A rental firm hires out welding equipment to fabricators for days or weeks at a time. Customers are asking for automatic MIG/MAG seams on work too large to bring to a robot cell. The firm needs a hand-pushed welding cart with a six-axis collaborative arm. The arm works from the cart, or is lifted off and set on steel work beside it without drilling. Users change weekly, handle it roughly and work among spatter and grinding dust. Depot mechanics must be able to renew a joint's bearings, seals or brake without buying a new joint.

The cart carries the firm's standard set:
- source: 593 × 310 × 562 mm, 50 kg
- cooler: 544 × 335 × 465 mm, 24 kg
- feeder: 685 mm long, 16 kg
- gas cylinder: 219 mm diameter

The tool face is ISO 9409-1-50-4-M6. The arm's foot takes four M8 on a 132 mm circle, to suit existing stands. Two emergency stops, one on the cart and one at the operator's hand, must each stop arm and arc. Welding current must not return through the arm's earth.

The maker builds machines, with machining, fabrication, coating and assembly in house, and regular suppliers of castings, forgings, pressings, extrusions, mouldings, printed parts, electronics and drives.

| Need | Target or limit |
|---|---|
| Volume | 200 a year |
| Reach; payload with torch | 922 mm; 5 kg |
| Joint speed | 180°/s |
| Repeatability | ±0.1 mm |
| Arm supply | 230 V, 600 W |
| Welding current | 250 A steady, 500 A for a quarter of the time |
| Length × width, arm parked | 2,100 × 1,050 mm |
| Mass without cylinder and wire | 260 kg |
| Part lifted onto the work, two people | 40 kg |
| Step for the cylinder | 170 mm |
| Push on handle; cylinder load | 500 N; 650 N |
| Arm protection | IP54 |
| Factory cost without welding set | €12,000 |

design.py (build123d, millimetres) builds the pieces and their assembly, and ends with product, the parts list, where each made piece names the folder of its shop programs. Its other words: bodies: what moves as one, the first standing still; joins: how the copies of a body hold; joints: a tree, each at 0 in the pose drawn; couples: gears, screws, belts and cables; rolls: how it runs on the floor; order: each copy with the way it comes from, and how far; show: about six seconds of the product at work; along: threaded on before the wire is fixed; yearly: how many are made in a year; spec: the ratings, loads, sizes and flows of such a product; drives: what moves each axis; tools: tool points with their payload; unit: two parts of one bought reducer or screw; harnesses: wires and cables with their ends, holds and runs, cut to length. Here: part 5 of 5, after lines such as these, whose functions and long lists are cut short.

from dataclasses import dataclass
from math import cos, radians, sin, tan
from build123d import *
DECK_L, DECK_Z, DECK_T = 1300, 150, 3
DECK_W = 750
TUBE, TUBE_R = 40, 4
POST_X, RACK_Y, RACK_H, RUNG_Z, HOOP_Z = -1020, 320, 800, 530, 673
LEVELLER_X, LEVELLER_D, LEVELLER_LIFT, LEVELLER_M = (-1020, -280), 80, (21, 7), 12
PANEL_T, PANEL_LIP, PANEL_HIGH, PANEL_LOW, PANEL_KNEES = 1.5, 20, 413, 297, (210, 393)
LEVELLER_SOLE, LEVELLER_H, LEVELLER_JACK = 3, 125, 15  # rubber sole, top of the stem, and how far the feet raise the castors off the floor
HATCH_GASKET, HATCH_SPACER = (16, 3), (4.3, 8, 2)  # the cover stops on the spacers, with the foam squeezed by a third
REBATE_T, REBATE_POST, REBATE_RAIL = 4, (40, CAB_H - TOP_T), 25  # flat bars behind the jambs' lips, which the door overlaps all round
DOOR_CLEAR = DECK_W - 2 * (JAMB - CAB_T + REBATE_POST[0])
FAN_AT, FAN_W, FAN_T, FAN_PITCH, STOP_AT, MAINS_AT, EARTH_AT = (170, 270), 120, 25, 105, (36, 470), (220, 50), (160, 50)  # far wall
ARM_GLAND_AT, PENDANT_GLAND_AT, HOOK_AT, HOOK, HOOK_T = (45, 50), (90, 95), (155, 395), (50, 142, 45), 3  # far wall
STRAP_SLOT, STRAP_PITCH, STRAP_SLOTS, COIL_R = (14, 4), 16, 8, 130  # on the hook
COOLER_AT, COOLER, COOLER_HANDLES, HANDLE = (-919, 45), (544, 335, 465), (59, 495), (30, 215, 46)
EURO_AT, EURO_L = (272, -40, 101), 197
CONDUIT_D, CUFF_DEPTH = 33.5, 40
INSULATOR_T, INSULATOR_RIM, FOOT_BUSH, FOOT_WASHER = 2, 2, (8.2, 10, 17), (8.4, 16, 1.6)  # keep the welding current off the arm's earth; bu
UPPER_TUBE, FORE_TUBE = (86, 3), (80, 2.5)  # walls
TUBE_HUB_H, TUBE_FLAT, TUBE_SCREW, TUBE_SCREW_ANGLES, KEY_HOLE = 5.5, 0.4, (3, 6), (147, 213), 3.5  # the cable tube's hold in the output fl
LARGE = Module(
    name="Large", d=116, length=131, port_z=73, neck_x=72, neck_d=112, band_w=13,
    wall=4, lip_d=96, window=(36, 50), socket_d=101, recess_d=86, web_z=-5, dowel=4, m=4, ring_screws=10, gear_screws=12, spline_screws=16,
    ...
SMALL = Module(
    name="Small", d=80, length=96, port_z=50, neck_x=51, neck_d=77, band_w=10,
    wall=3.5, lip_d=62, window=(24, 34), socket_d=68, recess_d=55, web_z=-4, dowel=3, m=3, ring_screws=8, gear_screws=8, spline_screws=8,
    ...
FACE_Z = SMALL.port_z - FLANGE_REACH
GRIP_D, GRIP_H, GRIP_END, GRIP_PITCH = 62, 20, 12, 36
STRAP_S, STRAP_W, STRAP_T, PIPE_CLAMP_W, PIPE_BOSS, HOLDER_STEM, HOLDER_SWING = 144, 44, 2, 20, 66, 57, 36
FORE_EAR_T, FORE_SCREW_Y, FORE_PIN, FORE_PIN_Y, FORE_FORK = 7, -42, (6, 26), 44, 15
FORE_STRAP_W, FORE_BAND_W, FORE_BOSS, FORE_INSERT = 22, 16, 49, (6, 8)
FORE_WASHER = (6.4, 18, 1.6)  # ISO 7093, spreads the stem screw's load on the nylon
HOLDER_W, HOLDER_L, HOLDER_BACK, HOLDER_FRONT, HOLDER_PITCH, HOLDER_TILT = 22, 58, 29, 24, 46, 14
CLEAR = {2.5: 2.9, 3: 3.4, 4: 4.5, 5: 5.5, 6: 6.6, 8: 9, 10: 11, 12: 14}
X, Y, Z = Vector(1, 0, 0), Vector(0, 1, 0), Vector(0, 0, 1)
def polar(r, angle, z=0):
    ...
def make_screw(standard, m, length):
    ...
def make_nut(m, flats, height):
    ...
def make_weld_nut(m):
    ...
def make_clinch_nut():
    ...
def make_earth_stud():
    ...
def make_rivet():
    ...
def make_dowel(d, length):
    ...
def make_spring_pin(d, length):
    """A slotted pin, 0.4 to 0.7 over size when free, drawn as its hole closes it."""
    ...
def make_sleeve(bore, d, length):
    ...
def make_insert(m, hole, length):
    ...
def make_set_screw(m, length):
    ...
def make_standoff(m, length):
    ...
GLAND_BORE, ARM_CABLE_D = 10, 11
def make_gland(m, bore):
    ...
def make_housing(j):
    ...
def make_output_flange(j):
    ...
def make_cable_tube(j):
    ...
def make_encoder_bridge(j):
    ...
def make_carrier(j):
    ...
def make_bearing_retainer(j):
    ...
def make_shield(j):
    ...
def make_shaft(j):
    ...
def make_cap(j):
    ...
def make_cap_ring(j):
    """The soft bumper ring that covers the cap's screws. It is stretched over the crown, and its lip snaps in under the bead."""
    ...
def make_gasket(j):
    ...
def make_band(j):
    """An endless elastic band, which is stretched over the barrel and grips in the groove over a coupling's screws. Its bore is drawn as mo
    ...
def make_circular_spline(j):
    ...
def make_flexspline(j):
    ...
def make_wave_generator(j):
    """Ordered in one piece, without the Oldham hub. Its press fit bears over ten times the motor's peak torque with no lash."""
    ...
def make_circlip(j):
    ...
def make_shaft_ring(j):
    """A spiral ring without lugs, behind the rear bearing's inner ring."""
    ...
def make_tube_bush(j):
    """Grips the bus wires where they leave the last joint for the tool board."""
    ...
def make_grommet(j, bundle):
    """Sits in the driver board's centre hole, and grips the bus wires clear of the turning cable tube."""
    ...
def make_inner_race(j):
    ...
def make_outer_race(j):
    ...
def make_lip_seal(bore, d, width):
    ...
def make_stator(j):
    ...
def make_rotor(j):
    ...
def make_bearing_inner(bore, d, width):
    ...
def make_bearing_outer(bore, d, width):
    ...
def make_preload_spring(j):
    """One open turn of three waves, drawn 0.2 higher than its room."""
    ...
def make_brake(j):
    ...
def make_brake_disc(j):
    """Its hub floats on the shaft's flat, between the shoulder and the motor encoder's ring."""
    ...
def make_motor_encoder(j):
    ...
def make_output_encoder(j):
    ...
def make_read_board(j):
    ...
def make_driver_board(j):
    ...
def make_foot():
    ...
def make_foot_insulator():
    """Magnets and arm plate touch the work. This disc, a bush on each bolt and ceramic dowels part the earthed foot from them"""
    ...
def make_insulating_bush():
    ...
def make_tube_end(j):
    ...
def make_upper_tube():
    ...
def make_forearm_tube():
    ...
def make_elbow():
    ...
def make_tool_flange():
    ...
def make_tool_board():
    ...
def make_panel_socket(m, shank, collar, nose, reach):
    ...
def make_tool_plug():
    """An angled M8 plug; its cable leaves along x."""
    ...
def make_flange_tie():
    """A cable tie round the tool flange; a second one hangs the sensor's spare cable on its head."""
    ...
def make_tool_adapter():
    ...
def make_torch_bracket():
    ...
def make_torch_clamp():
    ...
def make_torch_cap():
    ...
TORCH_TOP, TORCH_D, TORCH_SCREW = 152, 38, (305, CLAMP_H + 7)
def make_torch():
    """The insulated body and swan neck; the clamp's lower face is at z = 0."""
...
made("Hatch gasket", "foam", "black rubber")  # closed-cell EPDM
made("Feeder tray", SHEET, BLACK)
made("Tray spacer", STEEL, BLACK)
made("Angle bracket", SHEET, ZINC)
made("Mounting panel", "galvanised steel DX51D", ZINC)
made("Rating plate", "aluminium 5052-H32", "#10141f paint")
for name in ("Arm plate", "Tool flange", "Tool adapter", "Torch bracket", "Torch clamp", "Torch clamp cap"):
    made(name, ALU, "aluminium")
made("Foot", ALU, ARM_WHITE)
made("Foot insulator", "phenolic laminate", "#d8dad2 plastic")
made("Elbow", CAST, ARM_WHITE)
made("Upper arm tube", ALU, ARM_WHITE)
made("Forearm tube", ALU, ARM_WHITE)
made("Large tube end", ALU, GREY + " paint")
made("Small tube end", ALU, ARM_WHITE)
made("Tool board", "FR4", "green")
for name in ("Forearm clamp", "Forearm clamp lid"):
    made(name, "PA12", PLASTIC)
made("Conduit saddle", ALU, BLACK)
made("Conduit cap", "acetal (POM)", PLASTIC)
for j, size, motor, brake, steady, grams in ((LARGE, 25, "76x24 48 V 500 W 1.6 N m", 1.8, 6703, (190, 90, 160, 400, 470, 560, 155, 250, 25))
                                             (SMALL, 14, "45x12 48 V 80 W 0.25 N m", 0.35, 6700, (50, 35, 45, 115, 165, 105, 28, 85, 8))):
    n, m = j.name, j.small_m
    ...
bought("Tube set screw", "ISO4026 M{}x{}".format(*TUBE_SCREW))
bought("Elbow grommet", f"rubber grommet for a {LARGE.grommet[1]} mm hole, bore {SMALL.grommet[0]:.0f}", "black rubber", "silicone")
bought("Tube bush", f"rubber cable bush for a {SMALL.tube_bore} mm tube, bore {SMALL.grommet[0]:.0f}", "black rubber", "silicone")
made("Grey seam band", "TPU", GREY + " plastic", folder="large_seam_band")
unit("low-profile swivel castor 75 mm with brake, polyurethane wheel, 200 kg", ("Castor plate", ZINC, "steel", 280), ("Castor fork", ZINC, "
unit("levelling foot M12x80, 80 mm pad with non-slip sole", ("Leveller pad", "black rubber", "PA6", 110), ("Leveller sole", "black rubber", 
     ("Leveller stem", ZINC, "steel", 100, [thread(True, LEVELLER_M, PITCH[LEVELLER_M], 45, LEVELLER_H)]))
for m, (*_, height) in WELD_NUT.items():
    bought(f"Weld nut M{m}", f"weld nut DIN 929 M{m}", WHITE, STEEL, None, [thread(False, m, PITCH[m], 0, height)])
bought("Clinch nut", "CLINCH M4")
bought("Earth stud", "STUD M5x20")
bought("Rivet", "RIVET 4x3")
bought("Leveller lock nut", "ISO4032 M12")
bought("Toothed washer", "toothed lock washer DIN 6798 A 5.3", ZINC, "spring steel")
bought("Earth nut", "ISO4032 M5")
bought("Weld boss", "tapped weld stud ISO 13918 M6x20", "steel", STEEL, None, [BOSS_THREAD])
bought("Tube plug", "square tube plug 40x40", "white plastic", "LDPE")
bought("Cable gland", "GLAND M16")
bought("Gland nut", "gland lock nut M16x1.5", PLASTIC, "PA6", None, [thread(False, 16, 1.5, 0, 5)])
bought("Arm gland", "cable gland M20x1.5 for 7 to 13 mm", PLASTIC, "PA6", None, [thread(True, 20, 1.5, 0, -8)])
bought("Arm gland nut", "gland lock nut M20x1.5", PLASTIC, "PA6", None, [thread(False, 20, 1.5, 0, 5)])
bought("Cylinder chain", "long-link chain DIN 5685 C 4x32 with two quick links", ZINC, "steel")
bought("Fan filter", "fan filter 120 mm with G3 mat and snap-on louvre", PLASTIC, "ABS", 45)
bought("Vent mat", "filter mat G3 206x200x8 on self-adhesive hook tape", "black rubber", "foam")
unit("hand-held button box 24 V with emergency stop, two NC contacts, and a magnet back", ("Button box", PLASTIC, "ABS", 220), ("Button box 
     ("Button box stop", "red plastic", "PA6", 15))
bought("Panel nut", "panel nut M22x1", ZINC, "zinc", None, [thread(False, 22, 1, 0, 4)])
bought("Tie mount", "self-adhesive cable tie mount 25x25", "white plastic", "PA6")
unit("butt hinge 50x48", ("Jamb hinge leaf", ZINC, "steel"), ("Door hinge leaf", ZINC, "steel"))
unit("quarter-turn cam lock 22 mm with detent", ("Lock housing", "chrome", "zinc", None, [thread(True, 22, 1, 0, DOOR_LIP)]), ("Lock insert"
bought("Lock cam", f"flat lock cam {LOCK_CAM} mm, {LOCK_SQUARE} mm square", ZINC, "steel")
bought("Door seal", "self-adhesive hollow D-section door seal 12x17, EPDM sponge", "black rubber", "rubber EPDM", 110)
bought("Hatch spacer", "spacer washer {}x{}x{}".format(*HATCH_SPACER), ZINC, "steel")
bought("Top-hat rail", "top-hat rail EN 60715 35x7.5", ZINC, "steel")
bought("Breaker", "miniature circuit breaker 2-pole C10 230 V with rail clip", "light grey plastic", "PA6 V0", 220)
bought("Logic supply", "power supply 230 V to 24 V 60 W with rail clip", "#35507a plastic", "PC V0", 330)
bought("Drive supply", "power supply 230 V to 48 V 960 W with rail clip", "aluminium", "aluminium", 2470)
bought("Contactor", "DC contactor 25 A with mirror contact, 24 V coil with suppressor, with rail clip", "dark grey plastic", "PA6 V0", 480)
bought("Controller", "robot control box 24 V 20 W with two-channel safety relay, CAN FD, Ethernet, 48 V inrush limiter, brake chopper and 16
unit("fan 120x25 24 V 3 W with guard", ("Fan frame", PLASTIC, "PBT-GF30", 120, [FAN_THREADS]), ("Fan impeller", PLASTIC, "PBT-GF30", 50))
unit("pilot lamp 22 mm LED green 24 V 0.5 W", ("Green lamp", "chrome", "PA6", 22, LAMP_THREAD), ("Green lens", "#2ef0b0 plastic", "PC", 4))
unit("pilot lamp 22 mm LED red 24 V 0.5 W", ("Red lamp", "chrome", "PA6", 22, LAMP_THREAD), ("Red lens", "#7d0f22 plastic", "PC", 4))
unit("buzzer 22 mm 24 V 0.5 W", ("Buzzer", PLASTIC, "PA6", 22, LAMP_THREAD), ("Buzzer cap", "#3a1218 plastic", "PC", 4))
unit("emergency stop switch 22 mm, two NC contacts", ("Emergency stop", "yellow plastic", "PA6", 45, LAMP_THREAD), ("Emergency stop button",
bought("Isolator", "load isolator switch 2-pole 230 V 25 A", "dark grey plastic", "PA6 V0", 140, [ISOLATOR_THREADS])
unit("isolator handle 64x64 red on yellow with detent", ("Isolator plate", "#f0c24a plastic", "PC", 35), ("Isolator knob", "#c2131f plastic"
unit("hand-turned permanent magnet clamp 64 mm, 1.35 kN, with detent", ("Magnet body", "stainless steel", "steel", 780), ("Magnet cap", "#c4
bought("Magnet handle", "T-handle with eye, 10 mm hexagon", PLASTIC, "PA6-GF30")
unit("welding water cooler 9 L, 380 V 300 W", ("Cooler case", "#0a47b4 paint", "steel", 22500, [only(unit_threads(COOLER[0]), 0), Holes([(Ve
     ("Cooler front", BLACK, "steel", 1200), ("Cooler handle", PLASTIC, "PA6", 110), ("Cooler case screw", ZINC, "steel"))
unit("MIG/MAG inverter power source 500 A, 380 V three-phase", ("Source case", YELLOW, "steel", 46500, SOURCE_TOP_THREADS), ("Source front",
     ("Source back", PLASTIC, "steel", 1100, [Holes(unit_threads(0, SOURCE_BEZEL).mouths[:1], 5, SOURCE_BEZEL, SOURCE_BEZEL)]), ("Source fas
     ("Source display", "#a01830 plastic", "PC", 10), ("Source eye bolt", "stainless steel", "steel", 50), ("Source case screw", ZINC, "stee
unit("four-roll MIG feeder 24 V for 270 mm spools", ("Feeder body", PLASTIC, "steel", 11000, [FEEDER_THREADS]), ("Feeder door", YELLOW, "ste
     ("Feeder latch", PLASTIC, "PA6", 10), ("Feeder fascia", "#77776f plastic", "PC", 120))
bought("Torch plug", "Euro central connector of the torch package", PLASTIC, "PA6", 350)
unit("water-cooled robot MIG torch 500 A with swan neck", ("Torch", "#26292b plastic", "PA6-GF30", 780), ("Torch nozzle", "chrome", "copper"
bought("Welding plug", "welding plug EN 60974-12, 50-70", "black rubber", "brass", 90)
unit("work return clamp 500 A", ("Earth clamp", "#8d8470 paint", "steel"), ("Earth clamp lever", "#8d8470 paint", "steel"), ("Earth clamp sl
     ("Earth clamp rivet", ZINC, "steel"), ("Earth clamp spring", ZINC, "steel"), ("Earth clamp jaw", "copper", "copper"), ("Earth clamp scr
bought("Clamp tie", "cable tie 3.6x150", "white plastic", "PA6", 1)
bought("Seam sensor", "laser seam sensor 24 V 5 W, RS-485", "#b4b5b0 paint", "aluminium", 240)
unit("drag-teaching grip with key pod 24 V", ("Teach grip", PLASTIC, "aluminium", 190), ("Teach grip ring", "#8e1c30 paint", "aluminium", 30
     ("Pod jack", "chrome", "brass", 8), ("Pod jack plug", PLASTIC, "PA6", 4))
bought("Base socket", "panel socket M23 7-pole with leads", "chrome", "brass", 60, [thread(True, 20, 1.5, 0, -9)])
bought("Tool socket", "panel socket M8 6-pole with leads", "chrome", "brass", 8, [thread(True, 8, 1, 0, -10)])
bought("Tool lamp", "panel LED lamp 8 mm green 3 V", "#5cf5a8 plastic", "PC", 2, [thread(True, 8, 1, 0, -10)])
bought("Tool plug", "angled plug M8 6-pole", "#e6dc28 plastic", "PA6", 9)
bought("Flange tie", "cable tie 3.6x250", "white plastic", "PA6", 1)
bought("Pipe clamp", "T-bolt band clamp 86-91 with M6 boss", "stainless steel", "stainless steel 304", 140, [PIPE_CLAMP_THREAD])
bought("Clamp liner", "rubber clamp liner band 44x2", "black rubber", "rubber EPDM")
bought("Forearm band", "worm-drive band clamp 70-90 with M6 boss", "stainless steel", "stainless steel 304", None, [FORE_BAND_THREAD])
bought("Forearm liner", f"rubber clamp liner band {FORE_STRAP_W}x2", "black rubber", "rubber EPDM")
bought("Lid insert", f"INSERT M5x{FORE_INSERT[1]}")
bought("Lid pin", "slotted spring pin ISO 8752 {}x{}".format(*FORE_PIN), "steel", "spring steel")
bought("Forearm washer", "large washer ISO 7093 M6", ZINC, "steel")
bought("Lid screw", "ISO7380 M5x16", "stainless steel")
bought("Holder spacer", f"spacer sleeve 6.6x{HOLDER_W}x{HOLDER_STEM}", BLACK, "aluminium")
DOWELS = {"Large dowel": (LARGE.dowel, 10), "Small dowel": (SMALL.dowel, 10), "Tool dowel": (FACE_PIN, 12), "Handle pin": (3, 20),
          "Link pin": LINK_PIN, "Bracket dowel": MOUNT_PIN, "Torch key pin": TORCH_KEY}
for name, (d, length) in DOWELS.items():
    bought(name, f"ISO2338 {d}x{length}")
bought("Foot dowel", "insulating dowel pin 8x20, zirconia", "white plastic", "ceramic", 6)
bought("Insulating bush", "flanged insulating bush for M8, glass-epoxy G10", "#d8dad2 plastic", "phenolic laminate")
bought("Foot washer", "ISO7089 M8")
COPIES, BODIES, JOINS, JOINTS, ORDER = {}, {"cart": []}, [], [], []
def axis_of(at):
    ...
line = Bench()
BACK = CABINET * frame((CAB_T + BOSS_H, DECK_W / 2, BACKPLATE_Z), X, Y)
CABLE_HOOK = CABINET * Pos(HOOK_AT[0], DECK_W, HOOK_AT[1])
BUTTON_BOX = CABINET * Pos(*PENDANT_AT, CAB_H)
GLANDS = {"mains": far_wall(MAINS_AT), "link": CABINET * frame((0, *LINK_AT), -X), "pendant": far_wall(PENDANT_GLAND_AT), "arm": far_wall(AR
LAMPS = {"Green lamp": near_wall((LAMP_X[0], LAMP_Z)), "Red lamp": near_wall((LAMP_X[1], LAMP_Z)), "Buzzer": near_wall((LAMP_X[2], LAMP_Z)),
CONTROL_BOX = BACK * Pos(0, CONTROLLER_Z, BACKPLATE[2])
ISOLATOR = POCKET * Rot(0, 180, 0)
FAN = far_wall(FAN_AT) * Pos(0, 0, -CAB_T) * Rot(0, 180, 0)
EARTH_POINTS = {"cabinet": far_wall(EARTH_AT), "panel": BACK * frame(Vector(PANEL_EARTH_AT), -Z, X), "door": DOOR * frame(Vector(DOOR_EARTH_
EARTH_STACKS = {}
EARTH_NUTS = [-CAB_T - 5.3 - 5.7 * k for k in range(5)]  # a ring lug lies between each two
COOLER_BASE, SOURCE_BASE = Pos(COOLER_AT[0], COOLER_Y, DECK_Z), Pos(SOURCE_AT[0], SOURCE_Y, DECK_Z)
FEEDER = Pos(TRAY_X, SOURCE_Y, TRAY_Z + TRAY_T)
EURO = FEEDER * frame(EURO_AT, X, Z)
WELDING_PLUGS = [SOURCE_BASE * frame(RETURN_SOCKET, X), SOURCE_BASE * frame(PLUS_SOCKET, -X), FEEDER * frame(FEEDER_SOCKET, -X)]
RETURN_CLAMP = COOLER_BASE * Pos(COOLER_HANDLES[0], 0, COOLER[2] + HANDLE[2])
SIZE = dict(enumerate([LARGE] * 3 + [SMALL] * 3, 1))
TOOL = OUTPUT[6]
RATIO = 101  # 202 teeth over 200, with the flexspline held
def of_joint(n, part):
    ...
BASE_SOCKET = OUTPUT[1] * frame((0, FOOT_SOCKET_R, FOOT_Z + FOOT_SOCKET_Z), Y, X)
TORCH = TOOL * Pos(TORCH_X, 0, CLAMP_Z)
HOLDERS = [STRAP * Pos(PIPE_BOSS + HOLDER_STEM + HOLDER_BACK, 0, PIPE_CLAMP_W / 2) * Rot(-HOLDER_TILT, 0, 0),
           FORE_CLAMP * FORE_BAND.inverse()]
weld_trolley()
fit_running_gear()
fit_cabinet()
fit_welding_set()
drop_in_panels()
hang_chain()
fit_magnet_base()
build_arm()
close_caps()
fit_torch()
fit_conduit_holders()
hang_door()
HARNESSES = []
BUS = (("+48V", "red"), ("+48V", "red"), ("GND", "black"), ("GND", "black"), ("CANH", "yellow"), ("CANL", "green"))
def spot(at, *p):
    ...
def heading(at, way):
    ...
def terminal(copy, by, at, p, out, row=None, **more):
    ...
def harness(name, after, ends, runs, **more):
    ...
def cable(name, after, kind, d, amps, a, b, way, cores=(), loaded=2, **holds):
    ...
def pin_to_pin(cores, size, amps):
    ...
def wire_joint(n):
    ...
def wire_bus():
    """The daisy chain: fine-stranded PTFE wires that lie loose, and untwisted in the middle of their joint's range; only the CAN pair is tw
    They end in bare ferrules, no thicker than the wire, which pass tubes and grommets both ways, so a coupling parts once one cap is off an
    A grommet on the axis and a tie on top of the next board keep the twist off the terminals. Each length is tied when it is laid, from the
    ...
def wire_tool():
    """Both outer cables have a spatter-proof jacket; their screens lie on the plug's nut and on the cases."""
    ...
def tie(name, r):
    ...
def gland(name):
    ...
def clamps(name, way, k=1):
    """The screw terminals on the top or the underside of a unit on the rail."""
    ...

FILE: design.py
def controller_plug(name, by=None, **more):
    p, out, pitch, pins = CONTROLLER_PORTS[name]
    return terminal("Controller-1", by or f"pluggable {pitch} {pins}", CONTROL_BOX, p + out * COLLAR_H, out, Z.cross(out), **more)


def lug(point, k, out):
    nut = EARTH_STACKS[point][k]
    return terminal(nut, "ring M5", EARTH_POINTS[point], Z * EARTH_NUTS[k], out, -Z, **({"after": nut} if point == "cabinet" else {}))


def covered(cover, *runs):
    return [{"via": run, "cover": cover} for run in runs]


def hung_coil(d, start, turns):
    """Spare turns of a cable, side by side on the hook, and the two hook-and-loop straps that keep them there."""
    top, pitch = HOOK_T + d / 2 + 1, d + 1
    points = [CABLE_HOOK * Pos(COIL_R * sin(radians(45 * k)), start + pitch * k / 8, top - COIL_R * (1 - cos(radians(45 * k)))) for k in range(8 * turns + 1)]
    straps = {name: {"tie": "Cable hook-1", "at": list(at.position), "along": list(X)} for name, at in (("t1", points[0]), ("t2", points[-1]))}
    return ["t1", round(turns * radians(360) * COIL_R), *(at.position for at in points[1:-1]), "t2"], straps

def wire_cabinet():
    last, live, neutral, earth = "Arm gland nut-1", "1.5 mm2 brown", "1.5 mm2 blue", "1.5 mm2 green-yellow"
    switch = lambda y: terminal("Isolator-1", "ferrule", ISOLATOR, (0, y, ISOLATOR_DEPTH), Z, X, pitch=14)
    inlet = GLANDS["mains"]
    harness("Mains cord", last, {"wall": {"by": "open", "at": spot(inlet, 0, -194, 330), "out": heading(inlet, -Z)},
                                 "jacket": {"by": "strip", "at": spot(inlet, 0, 0, -40), "along": heading(inlet, Z)}, "switch": switch(-16), "stud": lug("cabinet", 0, X)},
            [["wall", 400, "gland", 52, "jacket"], *covered("sleeve", ["jacket", 150, "t1", 312, "t2", 180, "switch"]), ["jacket", 190, [-150, 680, 200], [-195, 715, 200], "stud"]],
            holds={"gland": gland("mains"), "t1": tie("far floor", 4), "t2": tie("near floor", 4)},
            cables=[{"kind": "3x1.5 rubber mains cable", "d": GLAND_BORE, "from": "wall", "to": "jacket", "cores": [["L", "1", "1", "brown", 5], ["N", "2", "2", "blue", 5], ["PE", "3", "3", "green-yellow", 0]]}],
            wires=[["L", "jacket.1", "switch.1", live, 5], ["N", "jacket.2", "switch.2", neutral, 5], ["PE", "jacket.3", "stud.1", earth]])
    harness("Breaker feed", last, {"a": switch(16), "b": clamps("Breaker", -Y)}, covered("sleeve", ["a", 340, [-150, 190, 260], [-260, 225, 330], "t", 65, "b"]), holds={"t": tie("breaker", 4)},
            wires=[["L", "a.1", "b.1", live, 5], ["N", "a.2", "b.2", neutral, 5]])
    harness("Supply feed", last, {"breaker": clamps("Breaker", Y), "logic": clamps("Logic supply", Y), "drive": clamps("Drive supply", Y), "stud": lug("cabinet", 1, Y)},
            covered("sleeve", ["breaker", 75, "t1", 95, "t2", 75, "drive"], ["t1", 75, "logic"], ["drive", 200, "t3", 320, "t4", 250, [-215, 655, 305], [-160, 715, 280], "stud"]),
            holds={"t1": tie("logic supply", 4.5), "t2": tie("drive supply", 4.5), "t3": tie("upper corner", 2), "t4": tie("lower corner", 2)},
            wires=[["L", "breaker.1", "logic.1", live, 0.4], ["N", "breaker.2", "logic.2", neutral, 0.4], ["PE", "drive.3", "logic.3", earth],
                   ["L", "breaker.1", "drive.1", live, 4.6], ["N", "breaker.2", "drive.2", neutral, 4.6], ["PE", "stud.1", "drive.3", earth]])
    for name, k, angle, way in (("panel", 2, -45, [270, [-160, 660, 185], [-215, 650, 205], [-275, 615, 240]]), ("door", 3, 135, [330, [-80, 690, 300], [-50, 680, 400]])):
        harness(f"{name.title()} earth", last, {"a": lug("cabinet", k, polar(1, angle)), "b": lug(name, 0, X)}, [["a", *way, "b"]], wires=[["PE", "a.1", "b.1", "2.5 mm2 flex green-yellow"]])
    harness("Logic feed", "Controller-1", {"a": clamps("Logic supply", -Y), "b": controller_plug("logic")}, [["a", 85, "b"]], wires=pin_to_pin((("+24V", "red"), ("GND", "black")), "0.75 mm2", 1.5))
    harness("Controller earth", "Controller-1", {"a": lug("panel", 1, Y), "b": terminal("Controller-1", "spade 6.3", CONTROL_BOX, EARTH_TAB - Y * COLLAR_H, -Y)},
            [["a", 115, "b"]], wires=[["PE", "a.1", "b.1", "2.5 mm2 flex green-yellow"]])
    harness("Drive feed", "Controller-1", {"supply": clamps("Drive supply", -Y), "first": clamps("Contactor", -Y), "second": clamps("Contactor", -Y, 2), "box": controller_plug("drive", "Powerpole 2")},
            [["supply", 72, "y", 28, "box"], ["y", 58, "first"], ["y", 100, "second"]], holds={"y": {"at": spot(BACK, 85, -12, 26), "along": heading(BACK, Y)}},
            wires=[["+48V_ON", "supply.1", "first.1", "4 mm2 flex red", 12.5], ["+48V_MID", "first.2", "second.1", "4 mm2 flex red", 12.5],
                   ["+48V", "second.2", "box.1", "4 mm2 flex orange", 12.5], ["GND", "supply.2", "box.2", "4 mm2 flex black", 12.5]])
    lamp = lambda name: terminal(f"{name}-1", "ferrule", LAMPS[name], -LAMP_DEPTH * Z, -Z, X, pitch=4.5)
    pairs = lambda nets: [[net, f"box.{k}", to, "0.5 mm2 " + ("blue" if k % 2 else "white"), 0.2] for k, (net, to) in enumerate(nets, 1)]
    harness("Lamps", last, {"box": controller_plug("lamps"), "green": lamp("Green lamp"), "red": lamp("Red lamp"), "buzzer": lamp("Buzzer")},
            [*covered("spiral", ["box", 150, "t1", 132, "t2", 85, "y"]), ["y", 60, "green"], ["y", 125, "red"], ["y", 210, "buzzer"]],
            holds={"t1": tie("lower lamps", 4), "t2": tie("upper lamps", 4), "y": {"at": spot(LAMPS["Green lamp"], -15, 0, -105), "along": list(X)}},
            wires=pairs((("READY", "green.1"), ("GND", "green.2"), ("FAULT", "red.1"), ("GND", "red.2"), ("HORN", "buzzer.1"), ("GND", "buzzer.2"))))
    harness("Stop circuit", last, {"box": controller_plug("stop"), "stop": lamp("Emergency stop"), "first": clamps("Contactor", Y), "second": clamps("Contactor", Y, 2),
                                   "fan": terminal("Fan frame-1", "lead", FAN, (-FAN_W / 2, 0, FAN_T / 2), -X, Y, pitch=2)},
            [*covered("spiral", ["box", 115, "t1", 142, "t2", 172, "stop"]), ["t1", 200, "fan"], ["t2", 150, "first"], ["t2", 95, "second"]], holds={"t1": tie("lower stop", 5.5), "t2": tie("upper stop", 5.5)},
            wires=pairs((("TEST_A", "stop.1"), ("STOP_A", "stop.2"), ("TEST_B", "stop.3"), ("STOP_B", "stop.4"), ("COIL_A", "first.1"), ("GND", "first.2"), ("COIL_B", "second.1"), ("GND", "second.2"),
                         ("CHECK", "first.3"), ("DROPPED", "second.4"), ("FAN", "fan.1"), ("GND", "fan.2"))) + [["MIRROR", "first.4", "second.3", "0.5 mm2 orange", 0.2]])
    signals = lambda *nets: list(zip(nets, ("white", "brown", "green", "yellow", "grey", "pink", "blue", "red")))
    cable("Source link", "Source case-1", "8x0.5 twisted control cable", GLAND_BORE, 0.1, controller_plug("link", fitted_in_place=True, keyed="coding pins"),
          terminal("Source front-1", "M12 8", SOURCE_BASE, Vector(LINK_SOCKET) + X * COLLAR_H, X), [350, (-240, 470, 170), (-200, 570, 175), "gland", 70],
          signals("ENABLE_A", "ENABLED_A", "ENABLE_B", "ENABLED_B", "WELD_CANH", "WELD_CANL", "ARC_ON", "WELD_GND"), gland=gland("link"))
    turns, straps = hung_coil(GLAND_BORE, 87, 3)
    cable("Button box cable", "Button box-1", "8x0.75 flex cable", GLAND_BORE, 0.1, controller_plug("pendant", fitted_in_place=True, keyed="coding pins"), terminal("Button box-1", "lead", BUTTON_BOX, PENDANT_TAIL, Y),
          [535, (-220, 385, 420), (-170, 450, 390), (-180, 580, 290), "gland", 490, (-235, 835, 280), (-285, 840, 420), (-247, 836, 520), *turns, 440, (-70, 865, 570), (-45, 810, 645), (-50, 720, 668)],
          signals("+24V", "START", "PAUSE", "GUIDE", "HAND_TEST_A", "HAND_STOP_A", "HAND_TEST_B", "HAND_STOP_B"), gland=gland("pendant"), **straps)
    # With its straps undone, the arm stands on the work as far away as the torch package reaches. The screen lies on the earth pin and on the plug's shell.
    turns, straps = hung_coil(ARM_CABLE_D, 23, 4)
    cable("Arm cable", "@magnet base", "7x1.5 screened twisted robot cable", ARM_CABLE_D, 6.25, controller_plug("arm", fitted_in_place=True), terminal("Base socket-1", "M23 7", BASE_SOCKET, 16 * Z, Z),
          [275, "gland", 525, (-270, 850, 250), (-290, 820, 350), (-285, 780, 440), (-247, 772, 520), *turns, 345, (-85, 822, 580), (-72, 800, 650), (-105, 730, 675), "t3", 362, (-150, 570, 685), (-155, 460, 745)],
          (*BUS, ("PE", "green-yellow")), 4, gland=gland("arm"), t3=tie("top", ARM_CABLE_D / 2), **straps)


RETURN_COIL = Pos(-733, 205, 642) * Rot(10, 0, 0)  # its near side lies on the cooler, and ties on the handle hold the rest up
RETURN_TURNS = ((108, 0), (94, 5))  # radius and rise of each turn
RETURN_TIES = {"tie1": [-838, 180, 653], "tie2": [-838, 190, 639]}
RETURN_TAIL = [[-822, 190, 634], [-824, 250, 624], [-828, 310, 622], [-850, 342, 622], [-890, 350, 622], [-930, 344, 622], [-962, 322, 598], [-978, 280, 572], [-982, 236, 580],
               [-972, 215, 618]]


def wire_welding_set():
    """The welding leads bear 250 A without end, and 500 A at a quarter duty."""
    last, lead = "Earth clamp-1", lambda net: [[net, "a.1", "b.1", "70 mm2 silicone black", 250]]
    source = lambda name, by: terminal("Source back-1", by, SOURCE_BASE, (-SOURCE_BEZEL - COLLAR_H, *SOURCE_PORTS[name][:2]), -X)
    feeder = lambda name, by: terminal("Feeder body-1", by, FEEDER, (FEEDER_SOCKET[0] - COLLAR_H, *FEEDER_PORTS[name][:2]), -X)
    plug = lambda k, on: terminal(on, "mould", WELDING_PLUGS[k - 1], Z * WELDING_PLUG_L, Z, drawn=f"Welding plug-{k}")  # clamped by a screw under the boot
    outer, inner = ([spot(RETURN_COIL, *polar(r, angle, rise)) for angle in range(150, -150, -15)] for r, rise in RETURN_TURNS)
    harness("Return lead", last, {"a": plug(1, "Source front-1"), "b": terminal("Earth clamp-1", "mould", RETURN_CLAMP * CLAMP_TAIL, Z * CLAMP_BARREL[1] / 2, Z)},
            [["a", 1165, [-335, 400, 240], [-335, 120, 215], [-400, 33, 290], [-549, 33, 441], [-654, 33, 537], [-745, 36, 616], [-808, 95, 655], "tie1"],
             {"via": ["tie1", 686, *outer, "tie2", 1060, *inner, *RETURN_TAIL, "b"], "dressed": True}],
            holds={name: {"tie": "Cooler handle-1", "at": at, "along": list(Y)} for name, at in RETURN_TIES.items()}, wires=lead("WORK"))
    harness("Feeder lead", last, {"a": plug(2, "Source back-1"), "b": plug(3, "Feeder body-1")}, [["a", 480, [-1140, 505, 560], [-1125, 580, 720], "b"]], wires=lead("WELD"))
    cable("Feeder control", last, "7x1 control cable", 10, 4, source("feeder", "M23 7"), feeder("control", "M23 7"), [420, (-1160, 630, 640), (-1130, 640, 820)])
    cable("Source cord", last, "4x10 rubber mains cable", 22, 30, source("mains", "lead"), {"by": "open", "at": [-1080, 1100, 11], "out": list(-Y)}, [625, (-1150, 740, 200)])
    harness("Gas hose", last, {"a": feeder("gas", "fitting"), "b": {"by": "open", "at": [-1030, 1100, 5], "out": list(-Y)}},  # to the cylinder's regulator
            [["a", 465, [-1085, 660, 880], [-1062, 692, 680], "tie", 880, [-1050, 760, 250], "b"]],
            holds={"tie": {"tie": "Hoop post-1", "at": [POST_X - TUBE / 2 - 5, DECK_W - TUBE + 10, HOOP_Z - 100], "along": list(Z)}}, cables=[{"kind": "black gas hose 10x6", "d": 10, "from": "a", "to": "b"}])
    cable("Cooler cord", last, "red 4x1 cable", 8, 1, terminal("Cooler case-1", "lead", COOLER_BASE, (0, -112, 420), -X), source("cooler", "M23 6"),
          [815, (-972, 100, 530), (-965, 200, 250), (-985, 362, 200), (-1110, 375, 220)])
    for (y, z), (up_y, up_z), colour, bare, sleeved in zip(COOLER_PORTS, FEEDER_WATER, ("red", "blue"), (495, 300), (1255, 1185)):
        ends = {"a": terminal("Cooler front-1", "fitting", COOLER_BASE, (COOLER[0] + COLLAR_H, y, z), X), "b": terminal("Feeder body-1", "fitting", FEEDER, (FEEDER_SOCKET[0] - COLLAR_H, up_y, up_z), -X)}
        harness(f"{colour.title()} water hose", last, ends,
                [["a", 232, [-330, COOLER_Y + y, 550], "tape", bare, [-345, 350, 280 + y / 2], "y"],
                 *covered("sleeve", ["y", sleeved, [-1000, 387, 330 + y / 2], [-1120, 440, 600], [-1080, SOURCE_Y + up_y, 760], "b"])],
                holds={"tape": {"by": "tape", "on": "Cooler front-1", "at": spot(COOLER_BASE, COOLER[0] + 4.5, y, 256), "along": list(Z)}, "y": {"at": [-450, 387.5, 280 + y / 2], "along": list(X)}},
                cables=[{"kind": f"{colour} PU hose 8x5", "d": 8, "from": "a", "to": "b"}])
    for name, z, r, points, by in (("trigger", 62, 19, [(-469, 440, 848), (-526, 405, 797), (-597, 385, 709), (-679, 386, 621), (-800, 387, 520), (-1020, 380, 480), (-1110, 400, 470)], "M12 4"),
                                   ("sensing", 151, 21.5, [(-400, 430, 803), (-484, 392, 745), (-589, 378, 690), (-714, 378, 647), (-834, 386, 612), (-1020, 380, 560), (-1110, 400, 520)], "M12 5")):
        cable(f"{name.title()} lead", last, "2x0.75 flex cable", 6, 0.1, terminal("Torch plug-1", "lead", EURO, polar(r, 50, z), polar(1, 50)), source(name, by), [990, *points])


CONDUIT_SPANS = [
    # The slack for J1 lies in a bight over the cabinet's far edge
    ("a", 1540, [(-220, 520, 822), (-215, 620, 795), (-340, 740, 745), (-460, 840, 650), (-400, 900, 590), (-330, 880, 640), (-200, 780, 760), (-165, 580, 820), (-240, 465, 880)], "h1"),
    ("h1", 850, [(-420, 335, 1040), (-475, 300, 1150), (-462, 265, 1270), (-385, 215, 1345), (-290, 160, 1362), (-183, 120, 1356)], "h2"),
    ("h2", 1090, [(0, 111, 1338), (118, 105, 1311), (233, 100, 1319), (321, 100, 1349), (430, 112, 1410), (510, 150, 1480), (515, 220, 1540), (440, 272, 1530), (368, 290, 1486),
                  (326, 292, 1425)], "b")]


def lay_torch_package():
    """The current cable, the wire liner and the gas and water hoses lie loose in one corrugated conduit."""
    ends = {"a": terminal("Feeder body-1", "mould", EURO, Z * (EURO_L - CUFF_DEPTH), Z, drawn="Torch plug-1"), "b": terminal("Torch-1", "mould", TORCH, Z * (TORCH_TOP - CUFF_DEPTH), Z)}
    holds = {name: {"by": copy, "at": list(at.position), "along": list(axis_of(at))} for name, copy, at in (("h1", "Conduit saddle-1", HOLDERS[0]), ("h2", "Forearm clamp-1", HOLDERS[1] * FORE_BORE))}
    runs = covered("conduit 25", *([start, length, *map(list, points), stop] for start, length, points, stop in CONDUIT_SPANS))
    harness("Torch package", "Button screw M6x12-1", ends, runs, holds=holds, wires=[["WELD", "a.1", "b.1", "70 mm2 silicone black", 250]],
            cables=[{"kind": kind, "d": d, "from": "a", "to": "b"} for kind, d in (("black liner hose 8x4", 8), ("black gas hose 6x4", 6), ("red water hose 6x4", 6), ("blue water hose 6x4", 6))])
    for (y, z), colour, r, along, length in zip(TORCH_WATER, ("red", "blue"), (19, 22), (70, 120), (90, 150)):  # from the far side of the torch's plug
        ends = {"a": terminal("Torch plug-1", "lead", EURO, (0, -r, along), -Y), "b": terminal("Feeder body-1", "fitting", FEEDER, (EURO_AT[0] + COLLAR_H, y, z), X)}
        harness(f"{colour.title()} water tail", "Earth clamp-1", ends, [["a", length, "b"]], cables=[{"kind": f"{colour} water hose 6x4", "d": 6, "from": "a", "to": "b"}])


for n in SIZE:
    wire_joint(n)
wire_bus()
wire_tool()
wire_cabinet()
wire_welding_set()
lay_torch_package()


def copies(name, piece):
    return [at * piece for at in COPIES[name]]


if __name__ == "__main__":
    assembly = Compound(children=[
        *copies("Side rail", make_stick("Side rail")),  # Side rail
        *copies("End rail", make_stick("End rail")),  # End rail
        *copies("Cross tube", make_stick("Cross tube")),  # Cross tube
        *copies("Castor pad", make_castor_pad()),  # Castor pad
        *copies("Weld nut M12", make_weld_nut(12)),  # Weld nut M12
        *copies("Deck", make_deck()),  # Deck
        *copies("Weld nut M5", make_weld_nut(5)),  # Weld nut M5
        *copies("Rack post", make_stick("Rack post")),  # Rack post
        *copies("Cross rung", make_stick("Cross rung")),  # Cross rung
        *copies("Rack rung", make_stick("Rack rung")),  # Rack rung
        *copies("Push bar", make_stick("Push bar")),  # Push bar
        *copies("Rack bar", make_stick("Rack bar")),  # Rack bar
        *copies("Hoop post", make_stick("Hoop post")),  # Hoop post
        *copies("Hoop rail", make_stick("Hoop rail")),  # Hoop rail
        *copies("Cabinet shell", make_cabinet_shell()),  # Cabinet shell
        *copies("Clinch nut", make_clinch_nut()),  # Clinch nut
        *copies("Isolator pocket", make_isolator_pocket()),  # Isolator pocket
        *copies("Weld boss", make_weld_boss()),  # Weld boss
        *copies("Door stop", make_door_stop()),  # Door stop
        *copies("Rebate post", make_rebate_bar(*REBATE_POST)),  # Rebate post
        *copies("Rebate rail", make_rebate_bar(REBATE_RAIL, DOOR_CLEAR)),  # Rebate rail
        *copies("Cabinet top", make_cabinet_top()),  # Cabinet top
        *copies("Locating pin", make_locating_pin()),  # Locating pin
        *copies("Cable hook", make_cable_hook()),  # Cable hook
        *copies("Chain lug", make_chain_lug()),  # Chain lug
        *copies("Cylinder chain", make_chain()),  # Cylinder chain
        *copies("Landing plate", make_landing_plate()),  # Landing plate
        *copies("Cabinet beam", make_stick("Cabinet beam")),  # Cabinet beam
        *copies("Rear panel guide", make_panel_guide(PANEL_HIGH)),  # Rear panel guide
        *copies("Front panel guide", make_panel_guide(PANEL_LOW)),  # Front panel guide
        *copies("Tube plug", make_tube_plug()),  # Tube plug
        *copies("Castor plate", make_castor_plate()),  # Castor plate
        *copies("Castor fork", make_castor_fork()),  # Castor fork
        *copies("Castor wheel", make_castor_wheel()),  # Castor wheel
        *copies("Hex bolt M8x12", make_screw("ISO4017", 8, 12)),  # Hex bolt M8x12
        *copies("Leveller pad", make_leveller_pad()),  # Leveller pad
        *copies("Leveller sole", make_sleeve(0, LEVELLER_D - 2, LEVELLER_SOLE)),  # Leveller sole
        *copies("Leveller stem", make_leveller_stem()),  # Leveller stem
        *copies("Leveller lock nut", make_nut(LEVELLER_M, 18, 10.8)),  # Leveller lock nut
        *copies("Mounting panel", make_mounting_panel()),  # Mounting panel
        *copies("Earth stud", make_earth_stud()),  # Earth stud
        *copies("Toothed washer", make_sleeve(5.3, 10, 0.6)),  # Toothed washer
        *copies("Earth nut", make_nut(5, 8, 4.7)),  # Earth nut
        *copies("Top-hat rail", make_din_rail()),  # Top-hat rail
        *copies("Button screw M4x6", make_screw("ISO7380", 4, 6)),  # Button screw M4x6
        *copies("Breaker", make_rail_unit("Breaker")),  # Breaker
        *copies("Logic supply", make_rail_unit("Logic supply")),  # Logic supply
        *copies("Drive supply", make_rail_unit("Drive supply")),  # Drive supply
        *copies("Contactor", make_rail_unit("Contactor")),  # Contactor
        *copies("Tie mount", make_tie_mount()),  # Tie mount
        *copies("Controller", make_controller()),  # Controller
        *copies("Button screw M4x8", make_screw("ISO7380", 4, 8)),  # Button screw M4x8
        *copies("Cap screw M6x12", make_screw("ISO4762", 6, 12)),  # Cap screw M6x12
        *copies("Green lamp", make_lamp_body()),  # Green lamp
        *copies("Green lens", make_lamp_lens()),  # Green lens
        *copies("Panel nut", make_nut(22, 27, 4)),  # Panel nut
        *copies("Red lamp", make_lamp_body()),  # Red lamp
        *copies("Red lens", make_lamp_lens()),  # Red lens
        *copies("Buzzer", make_lamp_body()),  # Buzzer
        *copies("Buzzer cap", make_lamp_lens(sounder=True)),  # Buzzer cap
        *copies("Emergency stop", make_lamp_body()),  # Emergency stop
        *copies("Emergency stop button", make_stop_button()),  # Emergency stop button
        *copies("Isolator", make_isolator_body()),  # Isolator
        *copies("Isolator plate", make_isolator_plate()),  # Isolator plate
        *copies("Isolator knob", make_isolator_knob()),  # Isolator knob
        *copies("Button screw M4x12", make_screw("ISO7380", 4, 12)),  # Button screw M4x12
        *copies("Fan frame", make_fan_frame()),  # Fan frame
        *copies("Fan impeller", make_fan_impeller()),  # Fan impeller
        *copies("Hex bolt M5x35", make_screw("ISO4017", 5, 35)),  # Hex bolt M5x35
        *copies("Rating plate", make_rating_plate()),  # Rating plate
        *copies("Rivet", make_rivet()),  # Rivet
        *copies("Hatch cover", make_hatch_cover()),  # Hatch cover
        *copies("Hatch gasket", make_hatch_gasket()),  # Hatch gasket
        *copies("Hatch spacer", make_sleeve(*HATCH_SPACER)),  # Hatch spacer
        *copies("Cable gland", make_gland(16, GLAND_BORE)),  # Cable gland
        *copies("Gland nut", make_nut(16, 20, 5)),  # Gland nut
        *copies("Arm gland", make_gland(20, ARM_CABLE_D)),  # Arm gland
        *copies("Arm gland nut", make_nut(20, 24, 5)),  # Arm gland nut
        *copies("Fan filter", make_fan_filter()),  # Fan filter
        *copies("Vent mat", make_vent_mat()),  # Vent mat
        *copies("Button box", make_button_box()),  # Button box
        *copies("Button box collar", make_sleeve(24, 46, 4)),  # Button box collar
        *copies("Button box stop", make_stop_button()),  # Button box stop
        *copies("Source case", make_source_case()),  # Source case
        *copies("Source front", make_source_front()),  # Source front
        *copies("Source back", make_source_back()),  # Source back
        *copies("Source fascia", make_fascia(240, 100)),  # Source fascia
        *copies("Source display", make_display()),  # Source display
        *copies("Source case screw", make_case_screw()),  # Source case screw
        *copies("Source eye bolt", make_eye_bolt()),  # Source eye bolt
        *copies("Cooler case", make_cooler_case()),  # Cooler case
        *copies("Cooler front", make_cooler_front()),  # Cooler front
        *copies("Cooler handle", make_cooler_handle()),  # Cooler handle
        *copies("Cooler case screw", make_case_screw()),  # Cooler case screw
        *copies("Angle bracket", make_bracket()),  # Angle bracket
        *copies("Hex bolt M5x8", make_screw("ISO4017", 5, 8)),  # Hex bolt M5x8
        *copies("Hex bolt M5x12", make_screw("ISO4017", 5, 12)),  # Hex bolt M5x12
        *copies("Tray spacer", make_tray_spacer()),  # Tray spacer
        *copies("Feeder tray", make_feeder_tray()),  # Feeder tray
        *copies("Hex bolt M10x30", make_screw("ISO4017", 10, 30)),  # Hex bolt M10x30
        *copies("Feeder body", make_feeder_body()),  # Feeder body
        *copies("Feeder door", make_feeder_door()),  # Feeder door
        *copies("Spool cover", make_spool_cover()),  # Spool cover
        *copies("Feeder fascia", make_fascia(150, 100)),  # Feeder fascia
        *copies("Feeder latch", make_feeder_latch()),  # Feeder latch
        *copies("Button screw M5x12", make_screw("ISO7380", 5, 12)),  # Button screw M5x12
        *copies("Torch plug", make_torch_plug()),  # Torch plug
        *copies("Welding plug", make_welding_plug()),  # Welding plug
        *copies("Earth clamp", make_earth_clamp()),  # Earth clamp
        *copies("Earth clamp lever", make_earth_clamp_lever()),  # Earth clamp lever
        *copies("Earth clamp sleeve", make_earth_clamp_sleeve()),  # Earth clamp sleeve
        *copies("Earth clamp rivet", make_earth_clamp_rivet()),  # Earth clamp rivet
        *copies("Earth clamp spring", make_earth_clamp_spring()),  # Earth clamp spring
        *copies("Earth clamp jaw", make_earth_clamp_jaw()),  # Earth clamp jaw
        *copies("Earth clamp screw", make_case_screw()),  # Earth clamp screw
        *copies("Clamp tie", make_clamp_tie()),  # Clamp tie
        *copies("Near side panel", make_side_panel(-1)),  # Near side panel
        *copies("Far side panel", make_side_panel(1)),  # Far side panel
        *copies("Arm plate", make_arm_plate()),  # Arm plate
        *copies("Foot dowel", make_dowel(8, 20)),  # Foot dowel
        *copies("Magnet body", make_magnet_body()),  # Magnet body
        *copies("Magnet cap", make_magnet_cap()),  # Magnet cap
        *copies("Magnet rotor", make_magnet_rotor()),  # Magnet rotor
        *copies("Cap screw M6x25", make_screw("ISO4762", 6, 25)),  # Cap screw M6x25
        *copies("Magnet handle", make_magnet_handle()),  # Magnet handle
        *copies("Handle pin", make_dowel(*DOWELS["Handle pin"])),  # Handle pin
        *copies("Foot", make_foot()),  # Foot
        *copies("Foot insulator", make_foot_insulator()),  # Foot insulator
        *copies("Insulating bush", make_insulating_bush()),  # Insulating bush
        *copies("Foot washer", make_sleeve(*FOOT_WASHER)),  # Foot washer
        *copies("Cap screw M8x35", make_screw("ISO4762", 8, 35)),  # Cap screw M8x35
        *copies("Base socket", make_panel_socket(20, 9, 26, 21, 16)),  # Base socket
        *copies("Large rotor shaft", make_shaft(LARGE)),  # Large rotor shaft
        *copies("Large rotor", make_rotor(LARGE)),  # Large rotor
        *copies("Large bearing inner ring", make_bearing_inner(*LARGE.bearing)),  # Large bearing inner ring
        *copies("Large bearing outer ring", make_bearing_outer(*LARGE.bearing)),  # Large bearing outer ring
        *copies("Large output flange", make_output_flange(LARGE)),  # Large output flange
        *copies("Large nose seal", make_lip_seal(*LARGE.nose_seal)),  # Large nose seal
        *copies("Large cable tube", make_cable_tube(LARGE)),  # Large cable tube
        *copies("Large dowel", make_dowel(*DOWELS["Large dowel"])),  # Large dowel
        *copies("Large motor carrier", make_carrier(LARGE)),  # Large motor carrier
        *copies("Large stator", make_stator(LARGE)),  # Large stator
        *copies("Large shaft seal", make_lip_seal(*LARGE.shaft_seal)),  # Large shaft seal
        *copies("Large preload spring", make_preload_spring(LARGE)),  # Large preload spring
        *copies("Large end shield", make_shield(LARGE)),  # Large end shield
        *copies("Cap screw M3x16", make_screw("ISO4762", 3, 16)),  # Cap screw M3x16
        *copies("Large brake", make_brake(LARGE)),  # Large brake
        *copies("Large brake disc", make_brake_disc(LARGE)),  # Large brake disc
        *copies("Cap screw M3x20", make_screw("ISO4762", 3, 20)),  # Cap screw M3x20
        *copies("Large motor encoder ring", make_motor_encoder(LARGE)),  # Large motor encoder ring
        *copies("Large long standoff", make_standoff(LARGE.small_m, LARGE.posts[0])),  # Large long standoff
        *copies("Large wave generator", make_wave_generator(LARGE)),  # Large wave generator
        *copies("Large flexspline", make_flexspline(LARGE)),  # Large flexspline
        *copies("Large crossed roller outer ring", make_outer_race(LARGE)),  # Large crossed roller outer ring
        *copies("Large crossed roller inner ring", make_inner_race(LARGE)),  # Large crossed roller inner ring
        *copies("Large circular spline", make_circular_spline(LARGE)),  # Large circular spline
        *copies("Large housing", make_housing(LARGE)),  # Large housing
        *copies("Cap screw M4x35", make_screw("ISO4762", 4, 35)),  # Cap screw M4x35
        *copies("Large output seal", make_lip_seal(*LARGE.seal)),  # Large output seal
        *copies("Cap screw M4x30", make_screw("ISO4762", 4, 30)),  # Cap screw M4x30
        *copies("Large output encoder ring", make_output_encoder(LARGE)),  # Large output encoder ring
        *copies("Large circlip", make_circlip(LARGE)),  # Large circlip
        *copies("Large set screw", make_set_screw(*LARGE.set_screw)),  # Large set screw
        *copies("Tube set screw", make_set_screw(*TUBE_SCREW)),  # Tube set screw
        *copies("Large bearing retainer", make_bearing_retainer(LARGE)),  # Large bearing retainer
        *copies("Large retaining ring", make_shaft_ring(LARGE)),  # Large retaining ring
        *copies("Large encoder bridge", make_encoder_bridge(LARGE)),  # Large encoder bridge
        *copies("Large tube bearing inner ring", make_bearing_inner(*LARGE.tube_bearing)),  # Large tube bearing inner ring
        *copies("Large tube bearing outer ring", make_bearing_outer(*LARGE.tube_bearing)),  # Large tube bearing outer ring
        *copies("Large grommet", make_grommet(LARGE, LARGE.grommet[0])),  # Large grommet
        *copies("Large encoder read head", make_read_board(LARGE)),  # Large encoder read head
        *copies("Large short standoff", make_standoff(LARGE.small_m, LARGE.posts[1])),  # Large short standoff
        *copies("Large driver board", make_driver_board(LARGE)),  # Large driver board
        *copies("Cap screw M3x6", make_screw("ISO4762", 3, 6)),  # Cap screw M3x6
        *copies("Countersunk screw M4x12", make_screw("ISO10642", 4, 12)),  # Countersunk screw M4x12
        *copies("Large seam band", make_band(LARGE)),  # Large seam band
        *copies("Upper arm tube", make_upper_tube()),  # Upper arm tube
        *copies("Clamp liner", make_sleeve(UPPER_TUBE[0], UPPER_TUBE[0] + 2 * STRAP_T, STRAP_W)),  # Clamp liner
        *copies("Pipe clamp", make_pipe_clamp()),  # Pipe clamp
        *copies("Large tube end", make_tube_end(LARGE)),  # Large tube end
        *copies("Grey seam band", make_band(LARGE)),  # Grey seam band
        *copies("Tube bush", make_tube_bush(SMALL)),  # Tube bush
        *copies("Elbow grommet", make_grommet(LARGE, SMALL.grommet[0])),  # Elbow grommet
        *copies("Link pin", make_dowel(*DOWELS["Link pin"])),  # Link pin
        *copies("Elbow", make_elbow()),  # Elbow
        *copies("Forearm tube", make_forearm_tube()),  # Forearm tube
        *copies("Small tube end", make_tube_end(SMALL)),  # Small tube end
        *copies("Small dowel", make_dowel(*DOWELS["Small dowel"])),  # Small dowel
        *copies("Forearm clamp", make_forearm_clamp()),  # Forearm clamp
        *copies("Forearm clamp lid", make_forearm_clamp_lid()),  # Forearm clamp lid
        *copies("Forearm liner", make_sleeve(FORE_TUBE[0], FORE_TUBE[0] + 2 * STRAP_T, FORE_STRAP_W)),  # Forearm liner
        *copies("Forearm band", make_forearm_band()),  # Forearm band
        *copies("Lid insert", make_insert(5, *FORE_INSERT)),  # Lid insert
        *copies("Lid pin", make_spring_pin(*FORE_PIN)),  # Lid pin
        *copies("Lid screw", make_screw("ISO7380", 5, 16)),  # Lid screw
        *copies("Forearm washer", make_sleeve(*FORE_WASHER)),  # Forearm washer
        *copies("Button screw M6x12", make_screw("ISO7380", 6, 12)),  # Button screw M6x12
        *copies("Small rotor shaft", make_shaft(SMALL)),  # Small rotor shaft
        *copies("Small rotor", make_rotor(SMALL)),  # Small rotor

        *copies("Small bearing inner ring", make_bearing_inner(*SMALL.bearing)),  # Small bearing inner ring
        *copies("Small bearing outer ring", make_bearing_outer(*SMALL.bearing)),  # Small bearing outer ring
        *copies("Small output flange", make_output_flange(SMALL)),  # Small output flange
        *copies("Small nose seal", make_lip_seal(*SMALL.nose_seal)),  # Small nose seal
        *copies("Small cable tube", make_cable_tube(SMALL)),  # Small cable tube
        *copies("Small motor carrier", make_carrier(SMALL)),  # Small motor carrier
        *copies("Small stator", make_stator(SMALL)),  # Small stator
        *copies("Small shaft seal", make_lip_seal(*SMALL.shaft_seal)),  # Small shaft seal
        *copies("Small preload spring", make_preload_spring(SMALL)),  # Small preload spring
        *copies("Small end shield", make_shield(SMALL)),  # Small end shield
        *copies("Cap screw M2.5x12", make_screw("ISO4762", 2.5, 12)),  # Cap screw M2.5x12
        *copies("Small brake", make_brake(SMALL)),  # Small brake
        *copies("Small brake disc", make_brake_disc(SMALL)),  # Small brake disc
        *copies("Cap screw M2.5x16", make_screw("ISO4762", 2.5, 16)),  # Cap screw M2.5x16
        *copies("Small motor encoder ring", make_motor_encoder(SMALL)),  # Small motor encoder ring
        *copies("Small long standoff", make_standoff(SMALL.small_m, SMALL.posts[0])),  # Small long standoff
        *copies("Small wave generator", make_wave_generator(SMALL)),  # Small wave generator
        *copies("Small flexspline", make_flexspline(SMALL)),  # Small flexspline
        *copies("Small crossed roller outer ring", make_outer_race(SMALL)),  # Small crossed roller outer ring
        *copies("Small crossed roller inner ring", make_inner_race(SMALL)),  # Small crossed roller inner ring
        *copies("Small circular spline", make_circular_spline(SMALL)),  # Small circular spline
        *copies("Small housing", make_housing(SMALL)),  # Small housing
        *copies("Cap screw M3x25", make_screw("ISO4762", 3, 25)),  # Cap screw M3x25
        *copies("Small output seal", make_lip_seal(*SMALL.seal)),  # Small output seal
        *copies("Small output encoder ring", make_output_encoder(SMALL)),  # Small output encoder ring
        *copies("Small circlip", make_circlip(SMALL)),  # Small circlip
        *copies("Small set screw", make_set_screw(*SMALL.set_screw)),  # Small set screw
        *copies("Small bearing retainer", make_bearing_retainer(SMALL)),  # Small bearing retainer
        *copies("Small retaining ring", make_shaft_ring(SMALL)),  # Small retaining ring
        *copies("Small encoder bridge", make_encoder_bridge(SMALL)),  # Small encoder bridge
        *copies("Small tube bearing inner ring", make_bearing_inner(*SMALL.tube_bearing)),  # Small tube bearing inner ring
        *copies("Small tube bearing outer ring", make_bearing_outer(*SMALL.tube_bearing)),  # Small tube bearing outer ring
        *copies("Small grommet", make_grommet(SMALL, SMALL.grommet[0])),  # Small grommet
        *copies("Small encoder read head", make_read_board(SMALL)),  # Small encoder read head
        *copies("Small short standoff", make_standoff(SMALL.small_m, SMALL.posts[1])),  # Small short standoff
        *copies("Small driver board", make_driver_board(SMALL)),  # Small driver board
        *copies("Cap screw M2.5x5", make_screw("ISO4762", 2.5, 5)),  # Cap screw M2.5x5
        *copies("Countersunk screw M3x10", make_screw("ISO10642", 3, 10)),  # Countersunk screw M3x10
        *copies("Small seam band", make_band(SMALL)),  # Small seam band
        *copies("Tool flange", make_tool_flange()),  # Tool flange
        *copies("Tool board", make_tool_board()),  # Tool board
        *copies("Tool socket", make_panel_socket(8, 10, 11, 7, 8)),  # Tool socket
        *copies("Tool lamp", make_panel_socket(8, 10, 12, 9, 4)),  # Tool lamp
        *copies("Large cap gasket", make_gasket(LARGE)),  # Large cap gasket
        *copies("Large cap", make_cap(LARGE)),  # Large cap
        *copies("Countersunk screw M3x8", make_screw("ISO10642", 3, 8)),  # Countersunk screw M3x8
        *copies("Large cap ring", make_cap_ring(LARGE)),  # Large cap ring
        *copies("Small cap gasket", make_gasket(SMALL)),  # Small cap gasket
        *copies("Small cap", make_cap(SMALL)),  # Small cap
        *copies("Small cap ring", make_cap_ring(SMALL)),  # Small cap ring
        *copies("Tool dowel", make_dowel(*DOWELS["Tool dowel"])),  # Tool dowel
        *copies("Tool adapter", make_tool_adapter()),  # Tool adapter
        *copies("Cap screw M6x30", make_screw("ISO4762", 6, 30)),  # Cap screw M6x30
        *copies("Torch bracket", make_torch_bracket()),  # Torch bracket
        *copies("Cap screw M6x65", make_screw("ISO4762", 6, 65)),  # Cap screw M6x65
        *copies("Torch clamp", make_torch_clamp()),  # Torch clamp
        *copies("Cap screw M5x16", make_screw("ISO4762", 5, 16)),  # Cap screw M5x16
        *copies("Torch", make_torch()),  # Torch
        *copies("Torch nozzle", make_nozzle()),  # Torch nozzle
        *copies("Torch body screw", make_torch_screw()),  # Torch body screw
        *copies("Bracket dowel", make_dowel(*DOWELS["Bracket dowel"])),  # Bracket dowel
        *copies("Torch key pin", make_dowel(*DOWELS["Torch key pin"])),  # Torch key pin
        *copies("Torch clamp cap", make_torch_cap()),  # Torch clamp cap
        *copies("Cap screw M5x25", make_screw("ISO4762", 5, 25)),  # Cap screw M5x25
        *copies("Seam sensor", make_seam_sensor()),  # Seam sensor
        *copies("Teach grip", make_teach_grip()),  # Teach grip
        *copies("Teach grip ring", make_sleeve(GRIP_D - 8, GRIP_D, GRIP_H)),  # Teach grip ring
        *copies("Pod socket", make_pod_socket(0)),  # Pod socket
        *copies("Pod plug", make_pod_plug(20, 46)),  # Pod plug
        *copies("Pod jack", make_pod_socket(1)),  # Pod jack
        *copies("Pod jack plug", make_pod_plug(13, 20)),  # Pod jack plug
        *copies("Tool plug", make_tool_plug()),  # Tool plug
        *copies("Flange tie", make_flange_tie()),  # Flange tie
        *copies("Holder spacer", make_sleeve(CLEAR[6], HOLDER_W, HOLDER_STEM)),  # Holder spacer
        *copies("Conduit saddle", make_conduit_saddle()),  # Conduit saddle
        *copies("Cap screw M6x70", make_screw("ISO4762", 6, 70)),  # Cap screw M6x70
        *copies("Conduit cap", make_conduit_cap()),  # Conduit cap
        *copies("Cap screw M4x20", make_screw("ISO4762", 4, 20)),  # Cap screw M4x20
        *copies("Door", make_door()),  # Door
        *copies("Door seal", make_door_seal()),  # Door seal
        *copies("Lock housing", make_lock_housing()),  # Lock housing
        *copies("Lock insert", make_lock_insert()),  # Lock insert
        *copies("Lock cam", make_lock_cam()),  # Lock cam
        *copies("Hex bolt M6x8", make_screw("ISO4017", 6, 8)),  # Hex bolt M6x8
        *copies("Jamb hinge leaf", make_hinge_leaf(1)),  # Jamb hinge leaf
        *copies("Door hinge leaf", make_hinge_leaf(-1)),  # Door hinge leaf
    ])

WELD = [
    (1.4, (-45.0, 49.0, -31.2, -13.2, 19.8, 82.6)),
    (0.4, (-45.0, 49.7, -23.4, -21.7, 19.8, 82.6)),
    (0.55, (-44.2, 52.6, -29.9, -8.0, 15.6, 50.0)),
    (0.55, (-42.7, 55.0, -34.8, 0.5, 7.1, 20.1)),
    (0.55, (-40.8, 55.9, -36.3, 2.2, -3.0, -8.3)),
    (0.55, (-39.1, 54.8, -33.8, -3.3, -12.5, -37.4)),
    (0.55, (-38.0, 52.5, -28.3, -15.1, -18.7, -68.8)),
    (0.55, (-37.9, 50.0, -22.0, -30.3, -19.6, -102.6)),
    (0.4, (-37.9, 49.0, -30.9, -20.3, -19.6, -102.6)),
    (1.4, (0, 0, 0, 0, 0, 0))]

product = {
    "name": "Mobile cobot welding cart",
    "yearly": 200,
    "pieces": PIECES,
    "bodies": BODIES,
    "joins": JOINS,
    "joints": JOINTS,
    "couples": [{"follows": f"J{n} rotor", "drive": f"J{n}", "ratio": -RATIO if n < 3 else RATIO, "unit": True,
                 "between": [of_joint(n, part) for part in ("wave generator", "flexspline" if n < 3 else "circular spline")]} for n in SIZE],
    # Rated: the motors give 129 and 20 N m through the gears, whose limits for the mean torque are 140 and 14 N m.
    "drives": [{"joint": f"J{n}", "by": [of_joint(n, part) for part in ("stator", "rotor")],
                "rated": 125 if j is LARGE else 14, "peak": 150 if j is LARGE else 28, "speed": 180, "brake": True} for n, j in SIZE.items()],
    "tools": [{"on": "Tool flange-1", "at": list((TOOL * Pos(0, 0, FACE_Z)).position), "payload_kg": 5}],  # torch, bracket, sensor and grip are half of these 5 kg
    "rolls": {"along": [1, 0, 0], "wheels": [[f"wheel {k}", f"Castor wheel-{k}"] for k in range(1, 5)]},
    "harnesses": HARNESSES,
    "order": ORDER,
    "show": [{"move": {f"J{n}": angle for n, angle in enumerate(angles, 1)}, "seconds": seconds, "steady": 2 <= k < len(WELD) - 2} for k, (seconds, angles) in enumerate(WELD)],
    "spec": {"grams": 230000,
             "volts": 230, "watts": 600, "mates": [["Tool flange-1", "PCD 50"], ["Foot-1", "PCD 132"]],
             "loads": [{"on": "Push bar-1", "newtons": 500, "way": [1, 0, 0], "at": [POST_X, RACK_Y / 2, DECK_Z + RACK_H]},
                       {"on": "Deck-1", "newtons": 650, "way": [0, 0, -1], "at": [(POST_X - DECK_L) / 2, RACK_Y / 2, DECK_Z]}]},  # a push, and a full gas cylinder
}
